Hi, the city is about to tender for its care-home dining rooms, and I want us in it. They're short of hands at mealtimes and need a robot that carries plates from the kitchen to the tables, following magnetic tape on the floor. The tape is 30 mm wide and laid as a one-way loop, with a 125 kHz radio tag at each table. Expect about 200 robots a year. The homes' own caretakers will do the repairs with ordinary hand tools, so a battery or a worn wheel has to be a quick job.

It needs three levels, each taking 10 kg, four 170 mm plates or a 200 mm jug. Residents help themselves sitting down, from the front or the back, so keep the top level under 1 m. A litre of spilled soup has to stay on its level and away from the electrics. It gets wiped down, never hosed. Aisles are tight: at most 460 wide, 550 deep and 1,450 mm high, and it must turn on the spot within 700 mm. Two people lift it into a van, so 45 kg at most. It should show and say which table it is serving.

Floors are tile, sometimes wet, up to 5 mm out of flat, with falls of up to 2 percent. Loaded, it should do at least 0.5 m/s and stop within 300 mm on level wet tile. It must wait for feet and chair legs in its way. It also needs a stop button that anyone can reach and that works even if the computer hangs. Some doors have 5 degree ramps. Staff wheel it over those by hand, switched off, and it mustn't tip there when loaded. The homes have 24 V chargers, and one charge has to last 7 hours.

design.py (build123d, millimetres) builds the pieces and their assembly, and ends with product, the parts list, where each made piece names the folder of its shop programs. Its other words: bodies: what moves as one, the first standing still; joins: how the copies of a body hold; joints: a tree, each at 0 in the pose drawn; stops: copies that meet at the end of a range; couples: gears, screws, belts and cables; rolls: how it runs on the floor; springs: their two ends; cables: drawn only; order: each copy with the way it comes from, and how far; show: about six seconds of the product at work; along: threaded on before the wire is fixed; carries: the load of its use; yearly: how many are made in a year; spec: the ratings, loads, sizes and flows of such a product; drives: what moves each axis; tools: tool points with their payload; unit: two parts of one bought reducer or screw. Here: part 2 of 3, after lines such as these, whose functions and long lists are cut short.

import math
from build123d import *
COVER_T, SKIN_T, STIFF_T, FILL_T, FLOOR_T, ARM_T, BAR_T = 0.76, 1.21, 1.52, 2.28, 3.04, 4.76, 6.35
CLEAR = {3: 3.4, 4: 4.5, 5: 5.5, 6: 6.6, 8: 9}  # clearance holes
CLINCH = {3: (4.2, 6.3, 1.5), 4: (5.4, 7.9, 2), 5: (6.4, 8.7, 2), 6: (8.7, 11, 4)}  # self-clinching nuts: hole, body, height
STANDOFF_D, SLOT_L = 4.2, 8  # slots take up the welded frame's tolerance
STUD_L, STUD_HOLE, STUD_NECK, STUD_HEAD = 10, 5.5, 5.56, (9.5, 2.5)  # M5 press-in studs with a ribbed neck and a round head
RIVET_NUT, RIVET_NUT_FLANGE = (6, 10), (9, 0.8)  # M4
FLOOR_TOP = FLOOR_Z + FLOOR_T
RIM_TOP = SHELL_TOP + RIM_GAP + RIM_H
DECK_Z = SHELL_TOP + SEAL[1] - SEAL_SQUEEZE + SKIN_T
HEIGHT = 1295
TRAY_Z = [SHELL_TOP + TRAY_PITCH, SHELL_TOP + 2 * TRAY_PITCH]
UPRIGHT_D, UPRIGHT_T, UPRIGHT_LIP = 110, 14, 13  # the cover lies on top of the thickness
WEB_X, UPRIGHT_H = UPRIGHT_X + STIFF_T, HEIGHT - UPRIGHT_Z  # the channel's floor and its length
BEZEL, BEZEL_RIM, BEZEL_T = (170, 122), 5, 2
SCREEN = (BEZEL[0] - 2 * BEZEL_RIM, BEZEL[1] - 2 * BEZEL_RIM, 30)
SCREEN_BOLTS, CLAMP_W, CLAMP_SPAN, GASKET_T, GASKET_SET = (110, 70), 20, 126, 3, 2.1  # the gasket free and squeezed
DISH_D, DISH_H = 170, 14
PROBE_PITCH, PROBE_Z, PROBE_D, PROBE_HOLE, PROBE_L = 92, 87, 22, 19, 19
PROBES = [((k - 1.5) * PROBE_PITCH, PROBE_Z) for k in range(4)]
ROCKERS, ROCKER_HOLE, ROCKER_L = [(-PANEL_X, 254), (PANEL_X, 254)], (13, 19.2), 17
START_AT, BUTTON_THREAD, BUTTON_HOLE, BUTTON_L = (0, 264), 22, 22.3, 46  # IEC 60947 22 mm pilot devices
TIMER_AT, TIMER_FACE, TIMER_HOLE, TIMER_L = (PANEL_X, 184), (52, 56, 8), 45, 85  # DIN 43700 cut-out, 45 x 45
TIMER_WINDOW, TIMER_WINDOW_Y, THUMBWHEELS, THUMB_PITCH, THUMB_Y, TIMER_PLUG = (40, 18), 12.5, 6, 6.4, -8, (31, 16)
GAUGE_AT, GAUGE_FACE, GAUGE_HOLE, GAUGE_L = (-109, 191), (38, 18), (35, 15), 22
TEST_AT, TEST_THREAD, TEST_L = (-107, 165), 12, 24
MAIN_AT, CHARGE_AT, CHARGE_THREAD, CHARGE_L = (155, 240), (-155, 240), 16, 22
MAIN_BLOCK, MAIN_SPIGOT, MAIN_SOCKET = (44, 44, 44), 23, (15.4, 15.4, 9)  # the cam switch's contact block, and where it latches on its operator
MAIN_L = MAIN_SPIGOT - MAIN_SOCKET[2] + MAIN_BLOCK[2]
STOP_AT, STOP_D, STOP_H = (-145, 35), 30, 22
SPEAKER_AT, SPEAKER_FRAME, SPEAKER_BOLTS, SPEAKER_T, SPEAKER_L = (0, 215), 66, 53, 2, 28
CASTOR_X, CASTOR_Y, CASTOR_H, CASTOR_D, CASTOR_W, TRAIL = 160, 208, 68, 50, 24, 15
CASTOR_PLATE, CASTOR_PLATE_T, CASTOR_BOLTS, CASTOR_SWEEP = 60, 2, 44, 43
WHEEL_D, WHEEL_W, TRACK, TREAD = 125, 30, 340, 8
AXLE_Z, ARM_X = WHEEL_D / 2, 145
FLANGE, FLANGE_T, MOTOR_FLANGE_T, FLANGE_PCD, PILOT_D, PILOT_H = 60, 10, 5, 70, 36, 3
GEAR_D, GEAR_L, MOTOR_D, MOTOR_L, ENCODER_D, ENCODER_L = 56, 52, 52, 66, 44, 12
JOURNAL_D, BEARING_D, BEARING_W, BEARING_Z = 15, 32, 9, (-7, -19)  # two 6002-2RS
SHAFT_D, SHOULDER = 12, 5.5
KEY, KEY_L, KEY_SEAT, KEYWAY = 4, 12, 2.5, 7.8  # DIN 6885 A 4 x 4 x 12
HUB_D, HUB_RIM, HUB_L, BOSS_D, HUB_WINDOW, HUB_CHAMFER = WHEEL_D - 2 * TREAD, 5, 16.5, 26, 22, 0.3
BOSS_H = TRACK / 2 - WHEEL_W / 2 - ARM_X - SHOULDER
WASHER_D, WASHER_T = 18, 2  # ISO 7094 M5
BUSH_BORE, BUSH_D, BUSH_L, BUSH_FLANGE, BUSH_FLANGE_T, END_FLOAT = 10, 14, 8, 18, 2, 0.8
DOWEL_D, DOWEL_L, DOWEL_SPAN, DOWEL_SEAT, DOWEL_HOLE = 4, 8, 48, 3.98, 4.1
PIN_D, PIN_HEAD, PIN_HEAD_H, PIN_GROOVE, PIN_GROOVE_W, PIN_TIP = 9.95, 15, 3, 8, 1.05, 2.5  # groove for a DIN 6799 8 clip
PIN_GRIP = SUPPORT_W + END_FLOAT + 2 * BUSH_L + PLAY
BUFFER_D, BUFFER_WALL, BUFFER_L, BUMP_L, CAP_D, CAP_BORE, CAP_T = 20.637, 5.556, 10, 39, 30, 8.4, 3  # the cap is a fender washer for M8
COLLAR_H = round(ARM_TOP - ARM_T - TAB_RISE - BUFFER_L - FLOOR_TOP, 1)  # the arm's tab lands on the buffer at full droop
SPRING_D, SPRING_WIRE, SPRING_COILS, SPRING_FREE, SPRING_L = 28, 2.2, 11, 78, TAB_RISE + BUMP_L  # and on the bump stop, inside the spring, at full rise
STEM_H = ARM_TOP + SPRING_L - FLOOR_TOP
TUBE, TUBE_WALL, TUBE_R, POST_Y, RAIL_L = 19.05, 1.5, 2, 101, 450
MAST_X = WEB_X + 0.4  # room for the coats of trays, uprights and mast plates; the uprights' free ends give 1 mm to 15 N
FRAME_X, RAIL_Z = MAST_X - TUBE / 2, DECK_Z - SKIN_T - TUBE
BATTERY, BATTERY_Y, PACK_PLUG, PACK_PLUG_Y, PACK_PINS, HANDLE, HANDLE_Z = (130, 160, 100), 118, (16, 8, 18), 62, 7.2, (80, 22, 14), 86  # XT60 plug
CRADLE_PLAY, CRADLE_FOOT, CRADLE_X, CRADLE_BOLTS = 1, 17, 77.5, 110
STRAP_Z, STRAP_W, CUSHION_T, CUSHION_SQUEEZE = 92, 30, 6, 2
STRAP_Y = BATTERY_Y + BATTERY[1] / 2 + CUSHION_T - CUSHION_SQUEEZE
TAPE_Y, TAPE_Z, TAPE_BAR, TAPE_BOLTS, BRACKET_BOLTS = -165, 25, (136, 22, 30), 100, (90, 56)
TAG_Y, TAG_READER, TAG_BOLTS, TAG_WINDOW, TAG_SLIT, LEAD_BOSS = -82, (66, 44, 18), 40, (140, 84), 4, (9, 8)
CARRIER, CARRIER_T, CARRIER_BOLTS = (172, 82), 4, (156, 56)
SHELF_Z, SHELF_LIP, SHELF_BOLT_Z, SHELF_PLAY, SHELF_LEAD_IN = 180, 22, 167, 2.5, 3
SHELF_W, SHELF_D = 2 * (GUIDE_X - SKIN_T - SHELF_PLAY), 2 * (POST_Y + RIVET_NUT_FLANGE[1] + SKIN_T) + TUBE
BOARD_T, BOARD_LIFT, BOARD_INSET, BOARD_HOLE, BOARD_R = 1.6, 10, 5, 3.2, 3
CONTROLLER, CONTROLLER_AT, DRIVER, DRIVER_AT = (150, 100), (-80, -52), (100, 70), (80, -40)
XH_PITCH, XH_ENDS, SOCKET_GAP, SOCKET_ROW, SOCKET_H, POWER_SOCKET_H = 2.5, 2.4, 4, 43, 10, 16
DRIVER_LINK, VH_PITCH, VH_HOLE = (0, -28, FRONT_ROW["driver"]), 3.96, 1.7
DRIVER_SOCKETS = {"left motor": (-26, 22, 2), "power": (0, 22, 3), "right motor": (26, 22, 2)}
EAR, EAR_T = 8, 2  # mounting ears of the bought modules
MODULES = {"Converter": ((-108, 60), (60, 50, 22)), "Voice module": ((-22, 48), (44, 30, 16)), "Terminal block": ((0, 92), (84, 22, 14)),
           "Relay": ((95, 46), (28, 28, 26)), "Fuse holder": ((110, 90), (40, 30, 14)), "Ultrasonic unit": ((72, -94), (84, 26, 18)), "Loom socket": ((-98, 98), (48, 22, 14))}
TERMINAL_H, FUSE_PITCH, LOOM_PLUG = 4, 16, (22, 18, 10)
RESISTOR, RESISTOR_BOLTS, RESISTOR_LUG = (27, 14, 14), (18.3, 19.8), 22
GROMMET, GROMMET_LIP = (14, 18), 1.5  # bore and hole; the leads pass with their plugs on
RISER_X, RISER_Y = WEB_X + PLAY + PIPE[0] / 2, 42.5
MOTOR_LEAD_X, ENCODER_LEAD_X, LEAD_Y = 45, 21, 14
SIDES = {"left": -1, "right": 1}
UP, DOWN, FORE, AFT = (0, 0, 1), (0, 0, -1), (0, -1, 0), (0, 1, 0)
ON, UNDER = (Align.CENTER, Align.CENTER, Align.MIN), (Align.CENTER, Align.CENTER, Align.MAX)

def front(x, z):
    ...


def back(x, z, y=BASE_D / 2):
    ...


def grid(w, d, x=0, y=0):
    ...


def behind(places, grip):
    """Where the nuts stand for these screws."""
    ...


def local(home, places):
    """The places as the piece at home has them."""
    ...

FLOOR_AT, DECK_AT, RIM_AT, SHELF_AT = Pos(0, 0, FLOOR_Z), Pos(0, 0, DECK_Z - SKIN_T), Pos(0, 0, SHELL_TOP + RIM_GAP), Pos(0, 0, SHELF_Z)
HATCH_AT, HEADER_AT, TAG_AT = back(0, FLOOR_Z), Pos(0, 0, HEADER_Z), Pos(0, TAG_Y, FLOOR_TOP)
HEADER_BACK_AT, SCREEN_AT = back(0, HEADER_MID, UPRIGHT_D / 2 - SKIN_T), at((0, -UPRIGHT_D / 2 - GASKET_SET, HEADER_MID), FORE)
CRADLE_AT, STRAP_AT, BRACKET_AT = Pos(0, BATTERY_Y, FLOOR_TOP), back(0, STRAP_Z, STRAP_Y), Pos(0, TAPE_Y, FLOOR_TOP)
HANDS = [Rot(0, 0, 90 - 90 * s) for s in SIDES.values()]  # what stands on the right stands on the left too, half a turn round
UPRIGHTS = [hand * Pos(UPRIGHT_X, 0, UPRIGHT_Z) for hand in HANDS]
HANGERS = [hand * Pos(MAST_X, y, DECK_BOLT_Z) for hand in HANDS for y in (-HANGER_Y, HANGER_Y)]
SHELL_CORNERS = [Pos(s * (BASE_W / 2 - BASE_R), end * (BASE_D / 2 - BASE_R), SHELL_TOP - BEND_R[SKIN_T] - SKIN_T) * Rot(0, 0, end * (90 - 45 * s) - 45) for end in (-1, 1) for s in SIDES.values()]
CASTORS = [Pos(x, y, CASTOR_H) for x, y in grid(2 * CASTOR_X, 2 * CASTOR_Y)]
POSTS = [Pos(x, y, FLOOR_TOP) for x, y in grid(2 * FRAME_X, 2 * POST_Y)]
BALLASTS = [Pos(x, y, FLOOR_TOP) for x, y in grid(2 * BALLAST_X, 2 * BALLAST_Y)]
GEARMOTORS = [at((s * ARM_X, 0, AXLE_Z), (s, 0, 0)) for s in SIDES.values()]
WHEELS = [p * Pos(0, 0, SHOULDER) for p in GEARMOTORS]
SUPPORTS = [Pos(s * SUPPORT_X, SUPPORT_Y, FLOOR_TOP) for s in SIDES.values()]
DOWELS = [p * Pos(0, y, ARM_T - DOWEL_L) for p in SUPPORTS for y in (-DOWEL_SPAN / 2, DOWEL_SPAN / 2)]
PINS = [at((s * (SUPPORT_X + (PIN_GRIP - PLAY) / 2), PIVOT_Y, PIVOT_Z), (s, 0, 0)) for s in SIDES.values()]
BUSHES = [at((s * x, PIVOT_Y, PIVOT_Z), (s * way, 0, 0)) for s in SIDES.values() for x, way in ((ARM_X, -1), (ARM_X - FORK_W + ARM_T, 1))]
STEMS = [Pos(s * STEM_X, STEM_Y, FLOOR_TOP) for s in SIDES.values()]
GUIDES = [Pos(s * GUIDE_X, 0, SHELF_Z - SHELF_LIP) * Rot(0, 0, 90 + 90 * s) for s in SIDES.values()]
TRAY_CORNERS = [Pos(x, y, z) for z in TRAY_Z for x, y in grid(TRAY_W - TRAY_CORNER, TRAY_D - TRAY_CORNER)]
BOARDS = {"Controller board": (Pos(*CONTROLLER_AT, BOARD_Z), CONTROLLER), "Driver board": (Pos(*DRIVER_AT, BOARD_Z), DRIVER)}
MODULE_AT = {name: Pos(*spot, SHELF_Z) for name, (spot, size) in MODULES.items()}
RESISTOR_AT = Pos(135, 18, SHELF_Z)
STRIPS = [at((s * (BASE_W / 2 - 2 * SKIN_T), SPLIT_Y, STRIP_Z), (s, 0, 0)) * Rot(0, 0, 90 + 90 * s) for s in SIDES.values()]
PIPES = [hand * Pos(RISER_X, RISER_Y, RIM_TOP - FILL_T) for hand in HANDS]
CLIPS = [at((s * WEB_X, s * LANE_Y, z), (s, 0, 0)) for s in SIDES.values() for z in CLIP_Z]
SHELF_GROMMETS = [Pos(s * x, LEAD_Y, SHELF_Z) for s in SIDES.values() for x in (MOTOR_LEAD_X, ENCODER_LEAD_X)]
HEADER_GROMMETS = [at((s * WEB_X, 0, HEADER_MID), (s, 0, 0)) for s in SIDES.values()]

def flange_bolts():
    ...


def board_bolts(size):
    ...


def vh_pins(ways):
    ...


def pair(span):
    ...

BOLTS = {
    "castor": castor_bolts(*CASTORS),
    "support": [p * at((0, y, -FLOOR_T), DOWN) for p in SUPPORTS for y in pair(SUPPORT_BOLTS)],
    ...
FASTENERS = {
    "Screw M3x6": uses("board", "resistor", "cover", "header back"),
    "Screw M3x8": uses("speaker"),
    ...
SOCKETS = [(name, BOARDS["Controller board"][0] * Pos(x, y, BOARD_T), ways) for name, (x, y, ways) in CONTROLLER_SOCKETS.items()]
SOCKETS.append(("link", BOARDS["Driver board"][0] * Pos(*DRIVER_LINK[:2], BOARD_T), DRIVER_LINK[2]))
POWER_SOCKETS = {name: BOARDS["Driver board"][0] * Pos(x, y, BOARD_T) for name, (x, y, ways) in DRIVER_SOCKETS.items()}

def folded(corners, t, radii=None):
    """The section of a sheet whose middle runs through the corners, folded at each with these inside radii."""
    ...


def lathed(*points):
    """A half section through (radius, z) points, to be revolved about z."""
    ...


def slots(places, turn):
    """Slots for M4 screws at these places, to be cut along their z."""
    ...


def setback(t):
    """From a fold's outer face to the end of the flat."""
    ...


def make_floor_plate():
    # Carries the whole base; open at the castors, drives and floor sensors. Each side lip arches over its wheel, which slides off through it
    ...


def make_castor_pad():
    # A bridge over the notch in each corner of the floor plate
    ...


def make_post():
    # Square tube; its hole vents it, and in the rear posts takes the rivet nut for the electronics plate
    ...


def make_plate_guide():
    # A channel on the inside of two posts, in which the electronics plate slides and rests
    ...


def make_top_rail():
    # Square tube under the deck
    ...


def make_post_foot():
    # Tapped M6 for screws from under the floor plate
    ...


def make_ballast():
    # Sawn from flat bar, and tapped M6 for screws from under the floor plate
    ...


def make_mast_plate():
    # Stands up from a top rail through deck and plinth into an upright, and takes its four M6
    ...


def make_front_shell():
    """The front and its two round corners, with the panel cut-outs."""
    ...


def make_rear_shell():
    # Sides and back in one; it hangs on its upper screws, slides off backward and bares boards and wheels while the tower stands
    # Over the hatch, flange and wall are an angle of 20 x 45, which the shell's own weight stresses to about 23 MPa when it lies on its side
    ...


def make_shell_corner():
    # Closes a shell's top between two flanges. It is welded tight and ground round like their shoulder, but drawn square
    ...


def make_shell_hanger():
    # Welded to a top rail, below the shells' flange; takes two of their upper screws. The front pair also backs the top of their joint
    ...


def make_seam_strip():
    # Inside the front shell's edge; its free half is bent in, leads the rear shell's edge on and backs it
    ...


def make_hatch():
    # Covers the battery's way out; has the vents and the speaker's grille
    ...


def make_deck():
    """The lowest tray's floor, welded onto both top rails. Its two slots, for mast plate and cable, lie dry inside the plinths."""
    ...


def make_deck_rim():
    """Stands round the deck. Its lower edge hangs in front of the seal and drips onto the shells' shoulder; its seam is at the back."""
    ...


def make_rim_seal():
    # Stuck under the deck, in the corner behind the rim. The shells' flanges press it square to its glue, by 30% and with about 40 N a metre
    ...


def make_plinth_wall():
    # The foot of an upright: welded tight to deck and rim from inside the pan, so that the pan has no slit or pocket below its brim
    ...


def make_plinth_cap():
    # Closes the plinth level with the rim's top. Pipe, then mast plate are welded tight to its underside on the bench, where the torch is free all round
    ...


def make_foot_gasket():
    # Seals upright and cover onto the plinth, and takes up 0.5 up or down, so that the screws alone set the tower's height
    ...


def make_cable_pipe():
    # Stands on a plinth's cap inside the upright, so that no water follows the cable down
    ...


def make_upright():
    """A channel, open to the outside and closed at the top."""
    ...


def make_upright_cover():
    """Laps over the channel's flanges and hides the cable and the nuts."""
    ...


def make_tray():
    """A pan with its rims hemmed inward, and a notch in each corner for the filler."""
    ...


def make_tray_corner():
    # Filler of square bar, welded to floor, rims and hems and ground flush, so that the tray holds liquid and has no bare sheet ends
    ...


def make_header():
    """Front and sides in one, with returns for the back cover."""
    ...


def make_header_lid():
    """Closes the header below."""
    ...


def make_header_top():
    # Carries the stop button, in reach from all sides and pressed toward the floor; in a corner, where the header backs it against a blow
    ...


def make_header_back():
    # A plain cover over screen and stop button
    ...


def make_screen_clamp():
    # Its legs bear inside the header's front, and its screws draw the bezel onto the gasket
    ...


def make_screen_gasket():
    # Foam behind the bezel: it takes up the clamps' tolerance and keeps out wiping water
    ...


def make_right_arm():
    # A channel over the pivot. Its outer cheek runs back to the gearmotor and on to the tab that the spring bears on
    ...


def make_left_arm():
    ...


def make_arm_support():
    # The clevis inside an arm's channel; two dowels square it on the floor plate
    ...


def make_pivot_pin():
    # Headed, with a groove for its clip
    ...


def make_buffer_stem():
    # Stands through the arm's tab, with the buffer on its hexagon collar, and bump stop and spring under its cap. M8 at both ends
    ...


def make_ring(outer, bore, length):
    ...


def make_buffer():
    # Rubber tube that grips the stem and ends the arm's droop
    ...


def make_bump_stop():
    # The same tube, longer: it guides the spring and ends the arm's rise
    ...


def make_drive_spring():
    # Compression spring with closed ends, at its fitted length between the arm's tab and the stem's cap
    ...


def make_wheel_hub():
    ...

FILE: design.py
def make_tyre():
    with BuildPart() as tyre:
        with Locations((0, 0, BOSS_H)):
            Cylinder(WHEEL_D / 2, WHEEL_W, align=ON)
        fillet(tyre.edges().filter_by(GeomType.CIRCLE), 5)
        Hole(HUB_D / 2)
    return tyre.part


# The bought gearmotor: its flange face is z = 0, its shaft points to +z and its leads to +x
MOTOR_END = -GEAR_L - MOTOR_L
CARRIER_Z, ROTOR_SHAFT_D, ROTOR_FLAT, LEAD_H = BEARING_Z[1] - 1, 6, 2.5, 4


def make_gearhead():
    with BuildPart() as case:
        with BuildSketch(Plane.XY, Plane.XY.offset(FLANGE_T - GEAR_L)):
            RectangleRounded(FLANGE, FLANGE, 4)
        extrude(amount=-FLANGE_T)
        Cylinder(GEAR_D / 2, GEAR_L, align=UNDER)
        Cylinder(PILOT_D / 2, PILOT_H, align=ON)
        chamfer(case.edges().sort_by(Axis.Z)[-1], 0.5)
        revolve(lathed((0, PILOT_H), (JOURNAL_D / 2 + 0.1, PILOT_H), (JOURNAL_D / 2 + 0.1, PILOT_H - 0.8), (BEARING_D / 2 - 3, PILOT_H - 0.8), (BEARING_D / 2 - 3, BEARING_Z[0] + BEARING_W), (BEARING_D / 2, BEARING_Z[0] + BEARING_W),
                       (BEARING_D / 2, BEARING_Z[1]), (GEAR_D / 2 - 5, BEARING_Z[1]), (GEAR_D / 2 - 5, -GEAR_L), (0, -GEAR_L)), Axis.Z, mode=Mode.SUBTRACT)
        with Locations(*flange_bolts()):
            Hole(5 / 2)
    return case.part


def make_sun_pinion():
    """The gearbox's input, with a D socket for the motor's shaft."""
    r, top = ROTOR_SHAFT_D / 2, CARRIER_Z - 6.5
    with BuildPart() as sun:
        revolve(lathed((0, top), (5, top), (5, 16 - GEAR_L), (7, 16 - GEAR_L), (7, 3 - GEAR_L), (r, 3 - GEAR_L), (r, 14 - GEAR_L), (0, 14 - GEAR_L)), Axis.Z)
        with Locations((ROTOR_FLAT, 0, 3 - GEAR_L)):
            Box(2, ROTOR_SHAFT_D, 11, align=(Align.MIN, Align.CENTER, Align.MIN))
    return sun.part


def make_output_shaft():
    """With the last planet carrier, a keyseat and an M5 end hole."""
    end = SHOULDER + HUB_L - 0.5
    with BuildPart() as shaft:
        revolve(lathed((0, CARRIER_Z - 6), (20, CARRIER_Z - 6), (20, CARRIER_Z), (JOURNAL_D / 2, CARRIER_Z), (JOURNAL_D / 2, SHOULDER), (SHAFT_D / 2 - 0.01, SHOULDER), (SHAFT_D / 2 - 0.01, end), (0, end)), Axis.Z)
        chamfer(shaft.edges().sort_by(Axis.Z)[-1], 0.5)
        with BuildSketch(Plane.YZ.offset(SHAFT_D / 2 - KEY_SEAT)):
            with Locations((0, SHOULDER + HUB_L / 2)):
                SlotOverall(KEY_L, KEY, rotation=90)
        extrude(amount=KEY, mode=Mode.SUBTRACT)
        with Locations((0, 0, end)):
            Hole(5 / 2, 13)
    return shaft.part


def make_motor():
    with BuildPart() as can:
        with Locations((0, 0, -GEAR_L)):
            Cylinder(MOTOR_D / 2, MOTOR_L, align=UNDER)
        fillet(can.edges().sort_by(Axis.Z)[0], 2)
        with BuildSketch(Plane.XY.offset(-GEAR_L)):
            RectangleRounded(FLANGE, FLANGE, 4)
            with Locations(*flange_bolts()):
                Circle(CLEAR[5] / 2, mode=Mode.SUBTRACT)
        extrude(amount=-MOTOR_FLANGE_T)
        with Locations((0, 0, -GEAR_L)):
            Cylinder(GEAR_D / 2 - 5.03, 2, align=ON)  # pilot
        with Locations((MOTOR_D / 2, 0, MOTOR_LEAD_X - ARM_X)):
            Box(2 * LEAD_H, 12, 10)
        with Locations((0, 0, -GEAR_L - 5)):
            Cylinder(18, MOTOR_L - 10, align=UNDER, mode=Mode.SUBTRACT)
        Hole(ROTOR_SHAFT_D / 2 + 0.04)
    return can.part


def make_rotor():
    """Armature, commutator and the encoder's magnet wheel."""
    r, tip, fore, aft = ROTOR_SHAFT_D / 2, 14 - GEAR_L, -GEAR_L - 5.2, MOTOR_END + 5.2
    with BuildPart() as rotor:
        revolve(lathed((0, tip), (r - 0.4, tip), (r, tip - 0.4), (r, fore), (5, fore), (5, fore - 4), (17.5, fore - 4), (17.5, aft + 14), (8, aft + 14), (8, aft), (r, aft),
                       (r, MOTOR_END - 3), (12, MOTOR_END - 3), (12, MOTOR_END - 7), (0, MOTOR_END - 7)), Axis.Z)
        with Locations((ROTOR_FLAT, 0, 2.5 - GEAR_L)):
            Box(2, ROTOR_SHAFT_D, 12, align=(Align.MIN, Align.CENTER, Align.MIN), mode=Mode.SUBTRACT)
    return rotor.part


def make_encoder():
    with BuildPart() as cap:
        with Locations((0, 0, MOTOR_END)):
            Cylinder(ENCODER_D / 2, ENCODER_L, align=UNDER)
        fillet(cap.edges().sort_by(Axis.Z)[0], 2)
        with Locations((ENCODER_D / 2, 0, ENCODER_LEAD_X - ARM_X)):
            Box(2 * LEAD_H, 12, 6)
        with Locations((0, 0, MOTOR_END)):
            Cylinder(14, ENCODER_L - 3, align=UNDER, mode=Mode.SUBTRACT)
    return cap.part


def make_key():
    with BuildPart() as key:
        with BuildSketch(Plane.YZ):
            SlotOverall(KEY_L, KEY, rotation=90)
        extrude(amount=KEY)
    return key.part


def make_bush():
    with BuildPart() as bush:
        Cylinder(BUSH_FLANGE / 2, BUSH_FLANGE_T, align=ON)
        Cylinder(BUSH_D / 2 + 0.02, BUSH_L - BUSH_FLANGE_T, align=UNDER)
        chamfer(bush.edges().sort_by(Axis.Z)[0], 0.4)
        Hole(BUSH_BORE / 2)
    return bush.part


def make_clip():
    """DIN 6799, for a groove of 8."""
    with BuildPart() as clip:
        with BuildSketch():
            Circle(8)
            Circle(PIN_GROOVE / 2, mode=Mode.SUBTRACT)
            Rectangle(8, 6.6, align=(Align.MIN, Align.CENTER), mode=Mode.SUBTRACT)
        extrude(amount=1)
    return clip.part


# The bought castor: the top of its plate is z = 0
CASTOR_AXLE = (0, -TRAIL, CASTOR_D / 2 - CASTOR_H)


def make_castor_plate():
    with BuildPart() as plate:
        with BuildSketch():
            RectangleRounded(CASTOR_PLATE, CASTOR_PLATE, 6)
            with GridLocations(CASTOR_BOLTS, CASTOR_BOLTS, 2, 2):
                Circle(CLEAR[5] / 2, mode=Mode.SUBTRACT)
        extrude(amount=-CASTOR_PLATE_T)
        revolve(lathed((0, -1), (21, -1), (21, -5), (19, -7), (5, -7), (5, -13.1), (12, -13.1), (12, -15), (0, -15)), Axis.Z)  # races and king pin
    return plate.part


def make_castor_fork():
    leg = CASTOR_W / 2 + 0.5
    with BuildPart() as fork:
        with Locations((0, 0, -7.05)):
            Cylinder(20, 6, align=UNDER)
        for s in (-1, 1):
            with BuildSketch(Plane.YZ.offset(s * leg)) as cheek:
                with BuildLine():
                    Polyline((13, -12), (-13, -12), (-TRAIL - 8, CASTOR_AXLE[2] + 5), (-TRAIL - 6, CASTOR_AXLE[2] - 6), (-TRAIL + 5, CASTOR_AXLE[2] - 6), (13, -20), close=True)
                make_face()
                fillet(cheek.vertices().group_by(Axis.Y)[0], 4)
            extrude(amount=2, dir=(s, 0, 0))
        with Locations(CASTOR_AXLE):
            Cylinder(3, 2 * leg + 7, rotation=(0, 90, 0))
        Cylinder(5.05, 14, align=UNDER, mode=Mode.SUBTRACT)
    return fork.part


def make_castor_wheel():
    with BuildPart() as wheel:
        Cylinder(CASTOR_D / 2, CASTOR_W, rotation=(0, 90, 0))
        fillet(wheel.edges().filter_by(GeomType.CIRCLE), 7)
        with Locations(Plane.YZ):
            Hole(3.05)
    return wheel.part


# ---------------------------------------------------------------- battery, floor sensors and electronics
def make_battery_cradle():
    # A tunnel that the pack slides into from the hatch, up to a stop tab; two ears take the strap
    t = SKIN_T
    x, top, foot = BATTERY[0] / 2 + CRADLE_PLAY + t / 2, BATTERY[2] + CRADLE_PLAY + t / 2, BATTERY[0] / 2 + CRADLE_PLAY + t + CRADLE_FOOT
    stop, ear = -BATTERY[1] / 2 - t / 2, STRAP_Y - BATTERY_Y - t / 2
    fore, aft = stop - t / 2 + setback(t), ear + t / 2 - setback(t)
    with BuildPart() as cradle:
        extrude(Plane.XZ.offset(-fore) * folded([(-foot, t / 2), (-x, t / 2), (-x, top), (x, top), (x, t / 2), (foot, t / 2)], t), aft - fore, dir=AFT)
        extrude(Plane.YZ * folded([(fore + 1, top), (stop, top), (stop, top - 30)], t), x - 10, both=True)
        for s in (-1, 1):
            extrude(Plane.XY.offset(STRAP_Z - FLOOR_TOP) * folded([(s * x, aft - 1), (s * x, ear), (s * (foot + 1), ear)], t), STRAP_W / 2, both=True)
        with BuildSketch(Plane.YZ):
            with Locations((0, top / 2)):
                RectangleRounded(BATTERY[1] - 44, BATTERY[2] - 40, 12)
        extrude(amount=2 * x, both=True, mode=Mode.SUBTRACT)
        with BuildSketch(Plane.XY.offset(top)):
            with Locations((0, aft)):
                RectangleRounded(90, 220, 12)  # the pack's socket passes here
        extrude(amount=t, both=True, mode=Mode.SUBTRACT)
        with local(CRADLE_AT, BOLTS["cradle"]):
            Hole(CLEAR[4] / 2, 3)
        with local(CRADLE_AT, BOLTS["strap"]):
            Hole(CLINCH[4][0] / 2, 4)
    return cradle.part


def make_battery_strap():
    # Presses the pack against the cradle's stop
    with BuildPart() as strap:
        with BuildSketch():
            RectangleRounded(2 * CRADLE_X + 16, STRAP_W, 4)
            with GridLocations(2 * CRADLE_X, 0, 2, 1):
                Circle(CLEAR[4] / 2, mode=Mode.SUBTRACT)
        extrude(amount=STIFF_T)
    return strap.part


def make_cushion():
    # Foam under the strap, squeezed by a third
    with BuildPart() as cushion:
        with BuildSketch():
            RectangleRounded(BATTERY[0] - 20, STRAP_W - 6, 3)
        extrude(amount=-CUSHION_T)
    return cushion.part


def make_battery():
    """With its XT60 socket and plug on top, and a pull handle toward the hatch."""
    with BuildPart() as pack:
        Box(*BATTERY, align=ON)
        fillet(pack.edges().filter_by(Axis.Y), 3)
        with Locations((0, PACK_PLUG_Y, BATTERY[2])):
            Box(*PACK_PLUG, align=ON)
        with BuildSketch(Plane.XY.offset(HANDLE_Z)):
            with Locations((0, BATTERY[1] / 2)):
                RectangleRounded(HANDLE[0], 2 * HANDLE[1], 12)
                RectangleRounded(HANDLE[0] - 6, 2 * HANDLE[1] - 6, 9, mode=Mode.SUBTRACT)
        extrude(amount=HANDLE[2] / 2, both=True)
    return pack.part


def make_sensor_bracket():
    # Aluminium, to keep steel away from the magnetic bar; slots centre it on the tape
    t = STIFF_T
    y, top, foot = TAPE_BAR[1] / 2 + 7, TAPE_Z + TAPE_BAR[2] - FLOOR_TOP + t / 2, BRACKET_BOLTS[1] / 2 + 8
    with BuildPart() as bracket:
        extrude(Plane.YZ * folded([(-foot, t / 2), (-y, t / 2), (-y, top), (y, top), (y, t / 2), (foot, t / 2)], t), TAPE_BOLTS / 2 + 10, both=True)
        with BuildSketch():
            with GridLocations(*BRACKET_BOLTS, 2, 2):
                SlotCenterToCenter(6, CLEAR[4])
            with GridLocations(TAPE_BOLTS, 0, 2, 1):
                Circle(CLEAR[4] / 2)
            Circle(6)
        extrude(amount=2 * top, mode=Mode.SUBTRACT)
    return bracket.part


def make_tape_sensor():
    with BuildPart() as bar:
        Box(*TAPE_BAR, align=ON)
        fillet(bar.edges().filter_by(Axis.X), 2)
        with Locations((0, 0, TAPE_BAR[2])):
            Cylinder(LEAD_BOSS[0] / 2, LEAD_BOSS[1], align=ON)
            with GridLocations(TAPE_BOLTS, 0, 2, 1):
                Hole(4 / 2, 9)
    return bar.part


def make_reader_carrier():
    # Plastic lid over the floor plate's window. The tag reader hangs from it, its coil 15 below the steel, 20 or more inside the window's edges and 20 above the floor
    with BuildPart() as carrier:
        with BuildSketch():
            RectangleRounded(*CARRIER, 5)
            with Locations(*grid(*CARRIER_BOLTS), *[(x, 0) for x in pair(TAG_BOLTS)]):
                Circle(CLEAR[4] / 2, mode=Mode.SUBTRACT)
            Circle(GROMMET[0] / 2, mode=Mode.SUBTRACT)
        extrude(amount=CARRIER_T)
    return carrier.part


def make_tag_reader():
    with BuildPart() as reader:
        Box(*TAG_READER, align=UNDER)
        fillet(reader.edges().filter_by(Axis.Z), 4)
        Cylinder(LEAD_BOSS[0] / 2, LEAD_BOSS[1], align=ON)
        with GridLocations(TAG_BOLTS, 0, 2, 1):
            Hole(4 / 2, 9)
    return reader.part


def make_electronics_plate():
    # Slides into its guides from the back, above battery and motors, until two ears meet the rear posts
    t = SKIN_T
    x, y, side = SHELF_W / 2 - t / 2, SHELF_D / 2 - t / 2, SHELF_D / 2 - setback(t)
    with BuildPart() as plate:
        extrude(Plane.XZ * folded([(-x, -SHELF_LIP), (-x, -t / 2), (x, -t / 2), (x, -SHELF_LIP)], t), side, both=True)
        chamfer(plate.edges().filter_by(Axis.X).group_by(Axis.Z)[0].group_by(Axis.Y)[0], SHELF_LEAD_IN)
        extrude(Plane.YZ * folded([(-y, -SHELF_LIP / 2), (-y, -t / 2), (y, -t / 2), (y, -SHELF_LIP)], t), SHELF_W / 2 - setback(t), both=True)
        with BuildSketch(Plane.XZ.offset(-SHELF_D / 2)):
            with Locations((0, -SHELF_LIP)):
                RectangleRounded(2 * FRAME_X + TUBE, 2 * (SHELF_BOLT_Z + SHELF_LIP - SHELF_Z), 3, align=(Align.CENTER, Align.MIN))
        extrude(amount=t)
        extrude(slots([SHELF_AT.inverse() * p for p in BOLTS["shelf"]], 0), -t, mode=Mode.SUBTRACT)
        for places, d in ((BOLTS["module"], CLINCH[4][0]), (FASTENERS["Board standoff"]["board"], STANDOFF_D), (BOLTS["resistor"], CLINCH[3][0]), (SHELF_GROMMETS, GROMMET[1])):
            with local(SHELF_AT, places):
                Hole(d / 2, 5)
    return plate.part


def make_board(size):
    with BuildPart() as board:
        with BuildSketch():
            RectangleRounded(*size, BOARD_R)
            with Locations(*board_bolts(size)):
                Circle(BOARD_HOLE / 2, mode=Mode.SUBTRACT)
        extrude(amount=BOARD_T)
    return board.part


def make_controller_board():
    # Microcontroller, 5 V regulator, RS-485 transceivers, relay output and buzzer
    return make_board(CONTROLLER)


def make_driver_board():
    # Two 6 A full bridges, each limited to 3.5 A, and a soft start for their capacitors
    with BuildPart() as board:
        add(make_board(DRIVER))
        with Locations(*[(x + u, y) for x, y, ways in DRIVER_SOCKETS.values() for u, v in vh_pins(ways)]):
            Hole(VH_HOLE / 2)
    return board.part


def make_socket(ways):
    """JST XH header with its keyed plug in it."""
    with BuildPart() as socket:
        Box(XH_PITCH * ways + XH_ENDS, 5.75, 7, align=ON)
        Box(XH_PITCH * ways + 0.7, 4, SOCKET_H, align=ON)
    return socket.part


def make_power_socket(ways):
    """JST VH header with its latched plug in it."""
    with BuildPart() as socket:
        Box(VH_PITCH * ways, 8.5, 3.2, align=ON)
        Box(VH_PITCH * ways, 6.5, POWER_SOCKET_H, align=ON)
        with Locations((0, -4, 6)):
            Box(4, 2, 8, align=ON)
        with Locations(*vh_pins(ways)):
            Box(1.14, 1.14, 3.4, align=UNDER)
    return socket.part


TERMINALS = {"Converter": {"in": (20, 12), "out": (-12, -12), "enable": (2, 12)}, "Voice module": {"data": (-12, -6), "enable": (0, 6), "speaker": (12, 6)},
             "Terminal block": {"loom -": (-35, -6), "switch +": (-25, 6), "battery -": (-15, 6), "driver -": (-15, -6), "brake -": (-5, 6), "gauge": (5, -6), "converter": (15, 6), "relay +": (25, -6), "fuse": (35, 0)},
             "Relay": {"87": (0, 9), "30": (0, -9), "87a": (9, 0), "coil": (-9, 0)}, "Fuse holder": {"in": (-15, 8), "out": (15, 8), "logic": (-15, -8)},
             "Ultrasonic unit": {**{f"probe {k}": (22 * k - 55, -8) for k in (1, 2, 3, 4)}, "data": (0, 8)},
             "Loom socket": {"pilot": (-18, 6), "feed": (-6, 6), "switched": (6, 6), "minus": (18, 6), "left motor": (-18, -6), "left bridge": (-6, -6), "right motor": (6, -6), "right bridge": (18, -6)}}


def make_module(name):
    """A bought case with two ears and its terminals on top."""
    length, width, height = MODULES[name][1]
    with BuildPart() as module:
        with BuildSketch():
            RectangleRounded(length + 4 * EAR - 2, 14, 4)
            with GridLocations(length + 2 * EAR, 0, 2, 1):
                Circle(CLEAR[4] / 2, mode=Mode.SUBTRACT)
        extrude(amount=EAR_T)
        with BuildSketch():
            RectangleRounded(length, width, 2)
        extrude(amount=height)
        with Locations(*[(x, y, height) for x, y in TERMINALS[name].values()]):
            Box(7, 7, TERMINAL_H, align=ON)
    return module.part


def make_loom_socket():
    """With the rear shell's latched plug in it, toward the hatch."""
    width, height = MODULES["Loom socket"][1][1:]
    with BuildPart() as socket:
        add(make_module("Loom socket"))
        with Locations((0, (width + LOOM_PLUG[1]) / 2, height / 2)):
            Box(*LOOM_PLUG)
            Box(4, LOOM_PLUG[1] - 6, height / 2 + 1, align=ON)
    return socket.part


def make_fuse():
    with BuildPart() as fuse:
        Box(19, 5, 12, align=ON)
        fillet(fuse.edges().group_by(Axis.Z)[-1], 1)
    return fuse.part


def make_resistor():
    """RX24 pattern, 25 W: two feet on a diagonal, and a lug at each end."""
    with BuildPart() as resistor:
        Box(*RESISTOR, align=ON)
        fillet(resistor.edges().filter_by(Axis.X).group_by(Axis.Z)[-1], 4)
        with Locations((0, 0, RESISTOR[2] / 2)):
            Box(2 * RESISTOR_LUG + 5, 3, 2)
        with local(RESISTOR_AT, [p * Pos(0, 0, -EAR_T) for p in BOLTS["resistor"]]):
            Box(8, 8, EAR_T, align=ON)
            Cylinder(1.6, EAR_T, align=ON, mode=Mode.SUBTRACT)
    return resistor.part


def make_grommet(bore, hole, grip):
    r, groove, lip = hole / 2 + GROMMET_LIP, hole / 2, GROMMET_LIP
    with BuildPart() as grommet:
        revolve(lathed((bore / 2, lip), (r - 0.7, lip), (r, 0), (groove, 0), (groove, -grip), (r - 0.5, -grip), (groove, -grip - lip), (bore / 2, -grip - lip)), Axis.Z)
    return grommet.part


def make_cable_clip():
    """A self-adhesive foot with an open ring."""
    with BuildPart() as clip:
        Box(14, 14, 1.5, align=ON)
        with BuildSketch(Plane.YZ):
            Rectangle(4, 4, align=(Align.CENTER, Align.MIN))
            with Locations((0, RISER_X - WEB_X)):
                Circle(3.2)
                Circle(2, mode=Mode.SUBTRACT)
                Rectangle(2.8, 4, align=(Align.CENTER, Align.MIN), mode=Mode.SUBTRACT)
        extrude(amount=4, both=True)
    return clip.part


# ---------------------------------------------------------------- panel parts: the panel's face is z = 0, and their bodies lie below
def barbs(half, width):
    """Two snap catches, at y = -half and +half, behind the panel."""
    with BuildPart() as pair:
        with BuildSketch(Plane.YZ):
            for s in (-1, 1):
                with BuildLine():
                    Polyline((s * (half - 1), -SKIN_T - 0.1), (s * (half + 0.5), -SKIN_T - 0.1), (s * (half - 0.3), -8), (s * (half - 1), -8), close=True)
                make_face()
        extrude(amount=width / 2, both=True)
    return pair.part


def make_probe():
    with BuildPart() as probe:
        r, body = PROBE_D / 2, PROBE_HOLE / 2 - 0.1
        revolve(lathed((0, 2.2), (6.5, 2.2), (6.5, 1), (7.5, 1), (7.5, 3), (9, 3), (r, 1), (r, 0), (body, 0), (body, 4 - PROBE_L), (4, 4 - PROBE_L), (4, -PROBE_L), (0, -PROBE_L)), Axis.Z)
        add(barbs(PROBE_HOLE / 2, 3))
    return probe.part


def make_rocker():
    with BuildPart() as rocker:
        with BuildSketch():
            RectangleRounded(15, 21, 1)
        extrude(amount=2)
        Box(ROCKER_HOLE[0] - 0.3, ROCKER_HOLE[1] - 0.2, 11, align=UNDER)
        Box(8, 5, ROCKER_L, align=UNDER)
        with BuildSketch(Plane.YZ):
            with BuildLine():
                Polyline((-8, 2), (8, 2), (8, 2.6), (0, 3.1), (-8, 5.2), close=True)
            make_face()
        extrude(amount=5, both=True)
        add(barbs(ROCKER_HOLE[1] / 2, 6))
    return rocker.part


def make_button_body(length=BUTTON_L):
    """A one-piece 22 mm pilot device: bezel, threaded neck and contact block, or a short spigot for a block of its own."""
    with BuildPart() as body:
        revolve(lathed((0, 3), (12, 3), (12, 6), (13.5, 6), (15, 4), (15, 0), (BUTTON_THREAD / 2, 0), (BUTTON_THREAD / 2, -14), (0, -14)), Axis.Z)
        Box(15, 15, length, align=UNDER)
    return body.part


def make_start_lens():
    with BuildPart() as lens:
        with Locations((0, 0, 3)):
            Cylinder(11.5, 5, align=ON)
        fillet(lens.edges().sort_by(Axis.Z)[-1], 2)
    return lens.part


def make_mushroom():
    with BuildPart() as head:
        revolve(lathed((0, 3), (10, 3), (10, STOP_H - 9), (STOP_D / 2, STOP_H - 9), (STOP_D / 2, STOP_H), (0, STOP_H)), Axis.Z)
        fillet(head.edges().sort_by(Axis.Z)[-1], 7)
    return head.part


def make_switch_knob():
    with BuildPart() as knob:
        with Locations((0, 0, 3)):
            Cylinder(11.5, 5, align=ON)
            Box(6, 22, 16, align=ON)
        fillet(knob.edges().group_by(Axis.Z)[-1], 1.5)
    return knob.part


def make_main_switch():
    # The operator; two catches on its square spigot hold the contact block
    with BuildPart() as operator:
        add(make_button_body(MAIN_SPIGOT))
        with Locations((0, 0, MAIN_SOCKET[2] - MAIN_SPIGOT)):
            add(barbs(MAIN_SOCKET[1] / 2, 6))
    return operator.part


def make_main_switch_block():
    # The cam switch's three poles, in two stages. It latches on the operator from inside, once the panel nut is tight
    with BuildPart() as block:
        with BuildSketch(Plane.XY.offset(-MAIN_L)):
            RectangleRounded(*MAIN_BLOCK[:2], 6)
        extrude(amount=MAIN_BLOCK[2])
        with Locations((0, 0, -MAIN_SPIGOT)):
            Box(*MAIN_SOCKET, align=ON, mode=Mode.SUBTRACT)
            Box(8, MAIN_BLOCK[1], MAIN_SOCKET[2] - SKIN_T, align=ON, mode=Mode.SUBTRACT)  # windows for the catches, which a screwdriver frees
        chamfer(block.faces().sort_by(Axis.Z)[-1].inner_wires()[0].edges(), 0.5)
    return block.part


def make_panel_nut(thread, across, height):
    with BuildPart() as nut:
        with BuildSketch():
            RegularPolygon(across / 2, 6, major_radius=False)
            Circle(thread / 2, mode=Mode.SUBTRACT)
        extrude(amount=height)
    return nut.part


def make_test_button():
    r = TEST_THREAD / 2
    with BuildPart() as button:
        revolve(lathed((0, 3), (3.5, 3), (4, 2.5), (4, 1.5), (r, 1.5), (r + 1, 0.6), (r + 1, 0), (r, 0), (r, -12), (4, -12), (4, -TEST_L), (0, -TEST_L)), Axis.Z)
    return button.part


def make_charge_socket():
    """GX16 with three sunk contacts, as they are live; the third tells the controller that the charger is in."""
    r = CHARGE_THREAD / 2
    with BuildPart() as socket:
        revolve(lathed((0, 6), (r - 1.5, 6), (r - 1.5, 7), (r, 7), (r, 1.5), (r + 1.5, 1.5), (r + 1.5, 0), (r, 0), (r, -10), (5, -10), (5, -CHARGE_L), (0, -CHARGE_L)), Axis.Z)
        with Locations((0, 0, 6)):
            with PolarLocations(3.2, 3):
                Hole(0.9, 8)
    return socket.part


def make_timer():
    """DH48S pattern: a display over a row of thumbwheels, each with its two push keys; an 8-pin plug sits on its back."""
    with BuildPart() as timer:
        with BuildSketch():
            RectangleRounded(*TIMER_FACE[:2], 2)
        extrude(amount=TIMER_FACE[2])
        chamfer(timer.edges().group_by(Axis.Z)[-1], 1)
        Box(TIMER_HOLE - 0.4, TIMER_HOLE - 0.4, TIMER_L, align=UNDER)
        Cylinder(TIMER_PLUG[0] / 2, TIMER_L + TIMER_PLUG[1], align=UNDER)
        with Locations((0, TIMER_WINDOW_Y, TIMER_FACE[2])):
            Box(*TIMER_WINDOW, 1.5, align=UNDER, mode=Mode.SUBTRACT)
        with Locations((0, THUMB_Y, TIMER_FACE[2])):
            with GridLocations(THUMB_PITCH, 0, THUMBWHEELS, 1):
                Box(3.4, 5, 1.5, align=UNDER, mode=Mode.SUBTRACT)
            with GridLocations(THUMB_PITCH, 10, THUMBWHEELS, 2):
                Box(4, 2.2, 1.2, align=ON)
    return timer.part


def make_timer_window():
    with BuildPart() as window:
        with Locations((0, TIMER_WINDOW_Y, TIMER_FACE[2] - 1.5)):
            Box(*TIMER_WINDOW, 1, align=ON)
    return window.part


def make_timer_clip():
    """The frame that ratchets along the timer's case up to the panel."""
    with BuildPart() as clip:
        with BuildSketch():
            RectangleRounded(TIMER_HOLE + 4, TIMER_HOLE + 12, 2)
            Rectangle(TIMER_HOLE - 0.4, TIMER_HOLE - 0.4, mode=Mode.SUBTRACT)
        extrude(amount=-12)
    return clip.part


def make_gauge():
    with BuildPart() as gauge:
        with BuildSketch():
            RectangleRounded(*GAUGE_FACE, 1)
        extrude(amount=1.5)
        with Locations((0, 0, 1.5)):
            Box(GAUGE_FACE[0] - 4, GAUGE_FACE[1] - 4, 0.5, align=UNDER, mode=Mode.SUBTRACT)
        Box(GAUGE_HOLE[0] - 0.3, GAUGE_HOLE[1] - 0.2, GAUGE_L, align=UNDER)
        add(barbs(GAUGE_HOLE[1] / 2, 8))
    return gauge.part


def make_screen():
    with BuildPart() as screen:
        with BuildSketch():
            RectangleRounded(*BEZEL, 1.5)
        extrude(amount=BEZEL_T)
        chamfer(screen.edges().group_by(Axis.Z)[-1], 0.6)
        Box(*SCREEN, align=UNDER)
        with Locations((0, 0, BEZEL_T)):
            Box(*SCREEN[:2], 1.5, align=UNDER, mode=Mode.SUBTRACT)
        with Locations((0, 0, -SCREEN[2])):
            Box(20, 8, 6, align=UNDER)  # plug
            with GridLocations(*SCREEN_BOLTS, 2, 2):
                Hole(4 / 2, 9)
    return screen.part

def make_screen_glass():
    with BuildPart() as glass:
        with Locations((0, 0, BEZEL_T - 1.5)):
            Box(SCREEN[0] - 2.4, SCREEN[1] - 2.4, 1.1, align=ON)
    return glass.part


def make_speaker():
    with BuildPart() as speaker:
        with BuildSketch():
            RectangleRounded(SPEAKER_FRAME, SPEAKER_FRAME, 6)
            with GridLocations(SPEAKER_BOLTS, SPEAKER_BOLTS, 2, 2):
                Circle(CLEAR[3] / 2, mode=Mode.SUBTRACT)
        extrude(amount=-SPEAKER_T)
        revolve(lathed((0, -1), (30, -1), (30, -4), (16, -15), (20, -15), (20, -SPEAKER_L), (0, -SPEAKER_L)), Axis.Z)
        revolve(lathed((0, 0), (28, 0), (8, -10), (0, -8)), Axis.Z, mode=Mode.SUBTRACT)
    return speaker.part


def make_dish():
    """A plate that the robot carries."""
    r = DISH_D / 2
    with BuildPart() as dish:
        revolve(lathed((0, 0), (0.6 * r, 0), (r, DISH_H - 2.5), (r, DISH_H), (r - 3, DISH_H), (0.6 * r - 1, 3), (0, 3)), Axis.Z)
    return dish.part


# ---------------------------------------------------------------- standard parts
def make_screw(d, length):
    """ISO 7380 button head."""
    head, high, key = {3: (5.7, 1.65, 2), 4: (7.6, 2.2, 2.5), 5: (9.5, 2.75, 3), 6: (10.5, 3.3, 4)}[d]
    with BuildPart() as screw:
        with BuildSketch(Plane.XZ):
            with BuildLine():
                Polyline((0.65 * key, high), (0, high), (0, -length), (0.38 * d, -length), (d / 2, 0.12 * d - length), (d / 2, 0), (head / 2, 0), (head / 2, 0.15 * high))
                RadiusArc((head / 2, 0.15 * high), (0.65 * key, high), -0.6 * head)
            make_face()
        revolve(axis=Axis.Z)
        with BuildSketch(Plane.XY.offset(high)):
            RegularPolygon(key / 2, 6, major_radius=False)
        extrude(amount=-0.6 * high, mode=Mode.SUBTRACT)
    return screw.part


def make_stud():
    """Its ribbed neck is pressed into the sheet, which it seals; the nut is driven from the other side."""
    head, high = STUD_HEAD
    with BuildPart() as stud:
        with BuildSketch(Plane.XZ):
            with BuildLine():
                Polyline((0, high), (0, -STUD_L), (2, -STUD_L), (2.5, 0.5 - STUD_L), (2.5, -SKIN_T), (STUD_NECK / 2, 0.2 - SKIN_T), (STUD_NECK / 2, 0), (head / 2, 0), (head / 2, 0.4))
                TangentArc((0, high), (head / 2, 0.4), tangent=(1, 0))
            make_face()
        revolve(axis=Axis.Z)
    return stud.part


def make_rivet_nut():
    (d, length), (flange, t) = RIVET_NUT, RIVET_NUT_FLANGE
    with BuildPart() as nut:
        Cylinder(flange / 2, t, align=ON)
        Cylinder(d / 2, length, align=UNDER)
        Hole(4 / 2)
    return nut.part


def make_dowel():
    """ISO 2338."""
    with BuildPart() as dowel:
        Cylinder(DOWEL_D / 2, DOWEL_L, align=ON)
        chamfer(dowel.edges().filter_by(GeomType.CIRCLE), 0.4)
    return dowel.part


def make_lock_nut(d, across, flats_h, high):
    """ISO 10511."""
    with BuildPart() as nut:
        add(make_panel_nut(d, across, flats_h))
        revolve(lathed((d / 2, flats_h), (0.47 * across, flats_h), (0.4 * across, high), (d / 2, high)), Axis.Z)
    return nut.part


def make_clinch_nut(d):
    hole, body, high = CLINCH[d]
    with BuildPart() as nut:
        Cylinder(body / 2, high, align=ON)
        Cylinder(hole / 2, 0.9, align=UNDER)
        Hole(d / 2)
    return nut.part


def fasteners(name, shape):
    return [p * shape for places in FASTENERS[name].values() for p in places]


def each(places, shape):
    return [p * shape for p in places]


def sockets(ways):
    return each([place for name, place, n in SOCKETS if n == ways], make_socket(ways))


LEVELS = {"Deck-1": DECK_Z, "Tray-1": TRAY_Z[0] + SKIN_T, "Tray-2": TRAY_Z[1] + SKIN_T}
BUTTONS = [front(*START_AT), back(*MAIN_AT), Pos(*STOP_AT, HEIGHT)]
BEARINGS = [p * Pos(0, 0, z) for p in GEARMOTORS for z in BEARING_Z]

if __name__ == "__main__":
    assembly = Compound(children=[
        FLOOR_AT * make_floor_plate(),  # Floor plate-1
        *each(CASTORS, make_castor_pad()),  # Castor pad
        *each(CASTORS, make_castor_plate()),  # Castor plate
        *each(CASTORS, make_castor_fork()),  # Castor fork
        *each([p * Pos(CASTOR_AXLE) for p in CASTORS], make_castor_wheel()),  # Castor wheel
        *each(POSTS, make_post_foot()),  # Post foot
        *each([p * Pos(0, 0, BAR_T) for p in POSTS], make_post()),  # Post
        *each(GUIDES, make_plate_guide()),  # Plate guide
        *each([Pos(s * FRAME_X, 0, RAIL_Z + TUBE / 2) for s in SIDES.values()], make_top_rail()),  # Top rail
        *each([Location(Plane((s * MAST_X, 0, RAIL_Z), x_dir=(0, s, 0), z_dir=(s, 0, 0))) for s in SIDES.values()], make_mast_plate()),  # Mast plate
        FLOOR_AT * make_front_shell(),  # Front shell-1
        FLOOR_AT * make_rear_shell(),  # Rear shell-1
        *each(SHELL_CORNERS, make_shell_corner()),  # Shell corner
        *each(HANGERS, make_shell_hanger()),  # Shell hanger
        *each(STRIPS, make_seam_strip()),  # Seam strip
        HATCH_AT * make_hatch(),  # Hatch-1
        DECK_AT * make_deck(),  # Deck-1
        RIM_AT * make_deck_rim(),  # Deck rim-1
        DECK_AT * make_rim_seal(),  # Rim seal-1
        *each([hand * Pos(0, 0, DECK_Z) for hand in HANDS], make_plinth_wall()),  # Plinth wall
        *each([hand * Pos(0, 0, RIM_TOP - FILL_T) for hand in HANDS], make_plinth_cap()),  # Plinth cap
        *each([hand * Pos(0, 0, RIM_TOP) for hand in HANDS], make_foot_gasket()),  # Foot gasket
        *each(PIPES, make_cable_pipe()),  # Cable pipe
        *each(UPRIGHTS, make_upright()),  # Upright
        *each(UPRIGHTS, make_upright_cover()),  # Upright cover
        *each([Pos(0, 0, z) for z in TRAY_Z], make_tray()),  # Tray
        *each(TRAY_CORNERS, make_tray_corner()),  # Tray corner
        HEADER_AT * make_header(),  # Header-1
        HEADER_AT * make_header_lid(),  # Header lid-1
        Pos(0, 0, HEIGHT - SKIN_T) * make_header_top(),  # Header top-1
        HEADER_BACK_AT * make_header_back(),  # Header back-1
        SCREEN_AT * make_screen(),  # Screen-1
        SCREEN_AT * make_screen_glass(),  # Screen glass-1
        SCREEN_AT * Pos(0, 0, GASKET_T - GASKET_SET) * make_screen_gasket(),  # Screen gasket-1
        *each([SCREEN_AT * Pos(s * SCREEN_BOLTS[0] / 2, 0, -SCREEN[2]) for s in (-1, 1)], make_screen_clamp()),  # Screen clamp
        Pos(-ARM_X, 0, AXLE_Z) * make_left_arm(),  # Left arm-1
        Pos(ARM_X, 0, AXLE_Z) * make_right_arm(),  # Right arm-1
        *each(SUPPORTS, make_arm_support()),  # Arm support
        *each(DOWELS, make_dowel()),  # Dowel
        *each(BUSHES, make_bush()),  # Bush
        *each(PINS, make_pivot_pin()),  # Pivot pin
        *each([p * Pos(0, 0, -PIN_GRIP - PIN_GROOVE_W) * Rot(0, 0, 180) for p in PINS], make_clip()),  # Pin clip
        *each(STEMS, make_buffer_stem()),  # Buffer stem
        *each([p * Pos(0, 0, COLLAR_H) for p in STEMS], make_buffer()),  # Buffer
        *each([p * Pos(0, 0, STEM_H - BUMP_L) for p in STEMS], make_bump_stop()),  # Bump stop
        *each([p * Pos(0, 0, STEM_H - SPRING_L) for p in STEMS], make_drive_spring()),  # Drive spring
        *each([p * Pos(0, 0, STEM_H) for p in STEMS], make_ring(CAP_D, CAP_BORE, CAP_T)),  # Buffer washer
        *each(GEARMOTORS, make_gearhead()),  # Gearhead
        *each(GEARMOTORS, make_output_shaft()),  # Output shaft
        *each(GEARMOTORS, make_sun_pinion()),  # Sun pinion
        *each(BEARINGS, make_ring(BEARING_D, BEARING_D - 11.9, BEARING_W)),  # Bearing outer ring
        *each(BEARINGS, make_ring(BEARING_D - 12, JOURNAL_D, BEARING_W)),  # Bearing inner ring
        *each(GEARMOTORS, make_motor()),  # Motor
        *each(GEARMOTORS, make_rotor()),  # Rotor
        *each(GEARMOTORS, make_encoder()),  # Encoder
        *each([p * Pos(SHAFT_D / 2 - KEY_SEAT, 0, HUB_L / 2) for p in WHEELS], make_key()),  # Key
        *each(WHEELS, make_wheel_hub()),  # Wheel hub
        *each(WHEELS, make_tyre()),  # Tyre
        *each([p * Pos(0, 0, HUB_L) for p in WHEELS], make_ring(WASHER_D, CLEAR[5], WASHER_T)),  # Wheel washer
        CRADLE_AT * make_battery_cradle(),  # Battery cradle-1
        CRADLE_AT * make_battery(),  # Battery-1
        STRAP_AT * make_battery_strap(),  # Battery strap-1
        STRAP_AT * make_cushion(),  # Cushion-1
        *each(BALLASTS, make_ballast()),  # Ballast
        BRACKET_AT * make_sensor_bracket(),  # Sensor bracket-1
        Pos(0, TAPE_Y, TAPE_Z) * make_tape_sensor(),  # Tape sensor-1
        TAG_AT * make_reader_carrier(),  # Reader carrier-1
        TAG_AT * make_tag_reader(),  # Tag reader-1
        SHELF_AT * make_electronics_plate(),  # Electronics plate-1
        BOARDS["Controller board"][0] * make_controller_board(),  # Controller board-1
        BOARDS["Driver board"][0] * make_driver_board(),  # Driver board-1
        *sockets(2),  # Socket 2 way
        *sockets(3),  # Socket 3 way
        *sockets(4),  # Socket 4 way
        *sockets(5),  # Socket 5 way
        *sockets(6),  # Socket 6 way
        *sockets(7),  # Socket 7 way
        *sockets(12),  # Socket 12 way
        *each([POWER_SOCKETS[f"{side} motor"] for side in SIDES], make_power_socket(2)),  # Power socket
        POWER_SOCKETS["power"] * make_power_socket(3),  # Supply socket-1
        MODULE_AT["Ultrasonic unit"] * make_module("Ultrasonic unit"),  # Ultrasonic unit-1
        MODULE_AT["Loom socket"] * make_loom_socket(),  # Loom socket-1
        MODULE_AT["Converter"] * make_module("Converter"),  # Converter-1
        MODULE_AT["Voice module"] * make_module("Voice module"),  # Voice module-1
        MODULE_AT["Terminal block"] * make_module("Terminal block"),  # Terminal block-1
        MODULE_AT["Relay"] * make_module("Relay"),  # Relay-1
        MODULE_AT["Fuse holder"] * make_module("Fuse holder"),  # Fuse holder-1
        *each([MODULE_AT["Fuse holder"] * Pos(0, y, MODULES["Fuse holder"][1][2]) for y in pair(FUSE_PITCH)], make_fuse()),  # Fuse
        RESISTOR_AT * make_resistor(),  # Brake resistor-1
        *each(SHELF_GROMMETS, make_grommet(*GROMMET, SKIN_T)),  # Grommet
        *each(HEADER_GROMMETS, make_grommet(*GROMMET, SKIN_T + STIFF_T)),  # Header grommet
        *each(CLIPS, make_cable_clip()),  # Cable clip
        *each([front(*p) for p in PROBES], make_probe()),  # Ultrasonic probe
        *each([front(*p) for p in ROCKERS], make_rocker()),  # Rocker switch
        BUTTONS[0] * make_button_body(),  # Start button-1
        BUTTONS[0] * make_start_lens(),  # Start lens-1
        BUTTONS[1] * make_main_switch(),  # Main switch-1
        BUTTONS[1] * make_main_switch_block(),  # Main switch block-1
        BUTTONS[1] * make_switch_knob(),  # Main switch knob-1
        BUTTONS[2] * make_button_body(),  # Stop button-1
        BUTTONS[2] * make_mushroom(),  # Stop button head-1
        *each(behind(BUTTONS, SKIN_T), make_panel_nut(BUTTON_THREAD, 27, 5)),  # Panel nut M22
        front(*TEST_AT) * make_test_button(),  # Gauge button-1
        behind([front(*TEST_AT)], SKIN_T)[0] * make_panel_nut(TEST_THREAD, 14, 2.5),  # Panel nut M12-1
        back(*CHARGE_AT) * make_charge_socket(),  # Charge socket-1
        behind([back(*CHARGE_AT)], SKIN_T)[0] * make_panel_nut(CHARGE_THREAD, 19, 3),  # Panel nut M16-1
        front(*TIMER_AT) * make_timer(),  # Timer-1
        front(*TIMER_AT) * make_timer_window(),  # Timer window-1
        front(*TIMER_AT) * Pos(0, 0, -SKIN_T) * make_timer_clip(),  # Timer clip-1
        front(*GAUGE_AT) * make_gauge(),  # Battery gauge-1
        back(*SPEAKER_AT) * make_speaker(),  # Speaker-1
        *each([Pos(0, 0, z) for z in LEVELS.values()], make_dish()),  # Dish
        *fasteners("Screw M3x6", make_screw(3, 6)),  # Screw M3x6
        *fasteners("Screw M3x8", make_screw(3, 8)),  # Screw M3x8
        *fasteners("Screw M4x6", make_screw(4, 6)),  # Screw M4x6
        *fasteners("Screw M4x8", make_screw(4, 8)),  # Screw M4x8
        *fasteners("Screw M4x10", make_screw(4, 10)),  # Screw M4x10
        *fasteners("Screw M5x8", make_screw(5, 8)),  # Screw M5x8
        *fasteners("Screw M5x12", make_screw(5, 12)),  # Screw M5x12
        *fasteners("Screw M6x8", make_screw(6, 8)),  # Screw M6x8
        *fasteners("Screw M6x10", make_screw(6, 10)),  # Screw M6x10
        *fasteners("Screw M6x12", make_screw(6, 12)),  # Screw M6x12
        *fasteners("Lock nut M3", make_lock_nut(3, 5.5, 2.4, 4)),  # Lock nut M3
        *fasteners("Lock nut M5", make_lock_nut(5, 8, 4.7, 6.2)),  # Lock nut M5
        *fasteners("Lock nut M8", make_lock_nut(8, 13, 6.8, 9.2)),  # Lock nut M8
        *fasteners("Stud M5", make_stud()),  # Stud M5
        *fasteners("Rivet nut M4", make_rivet_nut()),  # Rivet nut M4
        *fasteners("Clinch nut M3", make_clinch_nut(3)),  # Clinch nut M3
        *fasteners("Clinch nut M4", make_clinch_nut(4)),  # Clinch nut M4
        *fasteners("Clinch nut M5", make_clinch_nut(5)),  # Clinch nut M5
        *fasteners("Clinch nut M6", make_clinch_nut(6)),  # Clinch nut M6
        *fasteners("Board standoff", make_ring(STANDOFF_D, 3, BOARD_LIFT)),  # Board standoff
        *fasteners("Cover standoff", make_ring(STANDOFF_D, 3, UPRIGHT_T)),  # Cover standoff
    ])


# ---------------------------------------------------------------- bill of materials
BLACK, ZINC, DARK = "#1b1c21 paint", "zinc steel", "#141416 plastic"


def made(name, material, finish, **more):
    return {name: {"folder": name.lower().replace(" ", "_"), "material": material, "finish": finish, **more}}


def bought(name, what, material, finish, grams, *threads):
    return {name: {"bought": what, "material": material, "finish": finish, "grams": grams, **({"threads": list(threads)} if threads else {})}}


def thread(male, d, pitch, x, y, start, end):
    return {"male": male, "d": d, "pitch": pitch, "from": [x, y, start], "to": [x, y, end]}


MOTOR = "DC motor 24 V 40 W 3000 rpm with Hall encoder"
GEARBOX = "planetary gearbox 30:1, 60 frame, 8 N m, two sealed 6002 output bearings"
CASTOR = f"swivel castor 50 x 24, {TRAIL} offset, double ball race, 40 kg"
WHEEL = "drive wheel 125 x 30 with a soft rubber tread on an aluminium core, 12 H7 bore with keyway, 80 kg"
DISPLAY = "7 inch 4:3 touch screen 12 V 4 W, RS-485, with a keyed plug"
TIMER = "digital timer DH48S 12 V 2 W, with its 8-pin plug"
START = "push button 22 mm with green lamp 12 V"
MAIN = "rotary main switch 22 mm, three poles, 32 V 20 A"
STOP = "emergency stop button 22 mm, low 30 mm head, latching, normally closed, 24 V 6 A, with a keyed plug"
FUSE = "two-way blade fuse holder 32 V with a 10 A and a 3 A fuse"
NECK = thread(True, BUTTON_THREAD, 1, 0, 0, 0, -14)

PIECES = {
    **made("Floor plate", "mild steel S235", BLACK), **made("Castor pad", "mild steel S235", BLACK),
    **made("Post foot", "mild steel S235", BLACK), **made("Post", "mild steel S235", BLACK), **made("Top rail", "mild steel S235", BLACK), **made("Mast plate", "mild steel S235", BLACK),
    **made("Ballast", "mild steel S235", BLACK), **made("Plate guide", "steel DC01", BLACK), **made("Tray corner", "mild steel S235", BLACK), **made("Header top", "steel DC01", BLACK), **made("Reader carrier", "acetal (POM)", DARK),
    **made("Front shell", "steel DC01", BLACK), **made("Rear shell", "steel DC01", BLACK), **made("Seam strip", "steel DC01", BLACK), **made("Hatch", "steel DC01", BLACK),
    **made("Deck", "steel DC01", BLACK), **made("Deck rim", "steel DC01", BLACK), **made("Cable pipe", "mild steel S235", BLACK), **made("Screen gasket", "foam", "black rubber"),
    **made("Shell corner", "steel DC01", BLACK), **made("Shell hanger", "steel DC01", BLACK),
    **made("Plinth wall", "steel DC01", BLACK), **made("Plinth cap", "steel DC01", BLACK), **made("Foot gasket", "foam", "black rubber"),
    **made("Upright", "steel DC01", BLACK), **made("Upright cover", "steel DC01", BLACK), **made("Tray", "steel DC01", BLACK),
    **made("Header", "steel DC01", BLACK), **made("Header lid", "steel DC01", BLACK), **made("Header back", "steel DC01", BLACK), **made("Screen clamp", "galvanised steel DX51D", ZINC),
    **made("Left arm", "mild steel S235", ZINC), **made("Right arm", "mild steel S235", ZINC), **made("Arm support", "mild steel S235", ZINC),
    **made("Pivot pin", "steel C45", ZINC), **made("Buffer stem", "free-cutting steel 11SMnPb30", ZINC), **made("Buffer", "rubber NR", "black rubber"),
    **made("Bump stop", "rubber NR", "black rubber"), **made("Drive spring", "spring steel", "blackened steel"),
    **made("Battery cradle", "galvanised steel DX51D", ZINC), **made("Battery strap", "galvanised steel DX51D", ZINC), **made("Cushion", "foam", "black rubber"),
    **made("Sensor bracket", "aluminium 5052-H32", "aluminium"), **made("Electronics plate", "galvanised steel DX51D", ZINC),
    **made("Controller board", "FR4", "green plastic"), **made("Driver board", "FR4", "green plastic"),
    **bought("Gearhead", GEARBOX, "steel", "steel", 400, *[thread(False, 5, 0.8, b.position.X, b.position.Y, *span) for b in flange_bolts() for span in ((0, -FLANGE_T), (-GEAR_L, FLANGE_T - GEAR_L))]),
    **bought("Sun pinion", GEARBOX, "steel", "steel", 15),
    **bought("Output shaft", GEARBOX, "steel", "steel", 105, thread(False, 5, 0.8, 0, 0, SHOULDER + HUB_L - 0.5, SHOULDER + HUB_L - 13.5)),
    **bought("Bearing outer ring", GEARBOX, "steel", "steel", 20), **bought("Bearing inner ring", GEARBOX, "steel", "steel", 10),
    **bought("Motor", MOTOR, "steel", "black paint", 360), **bought("Rotor", MOTOR, "steel", "copper", 220), **bought("Encoder", MOTOR, "ABS", DARK, 20),
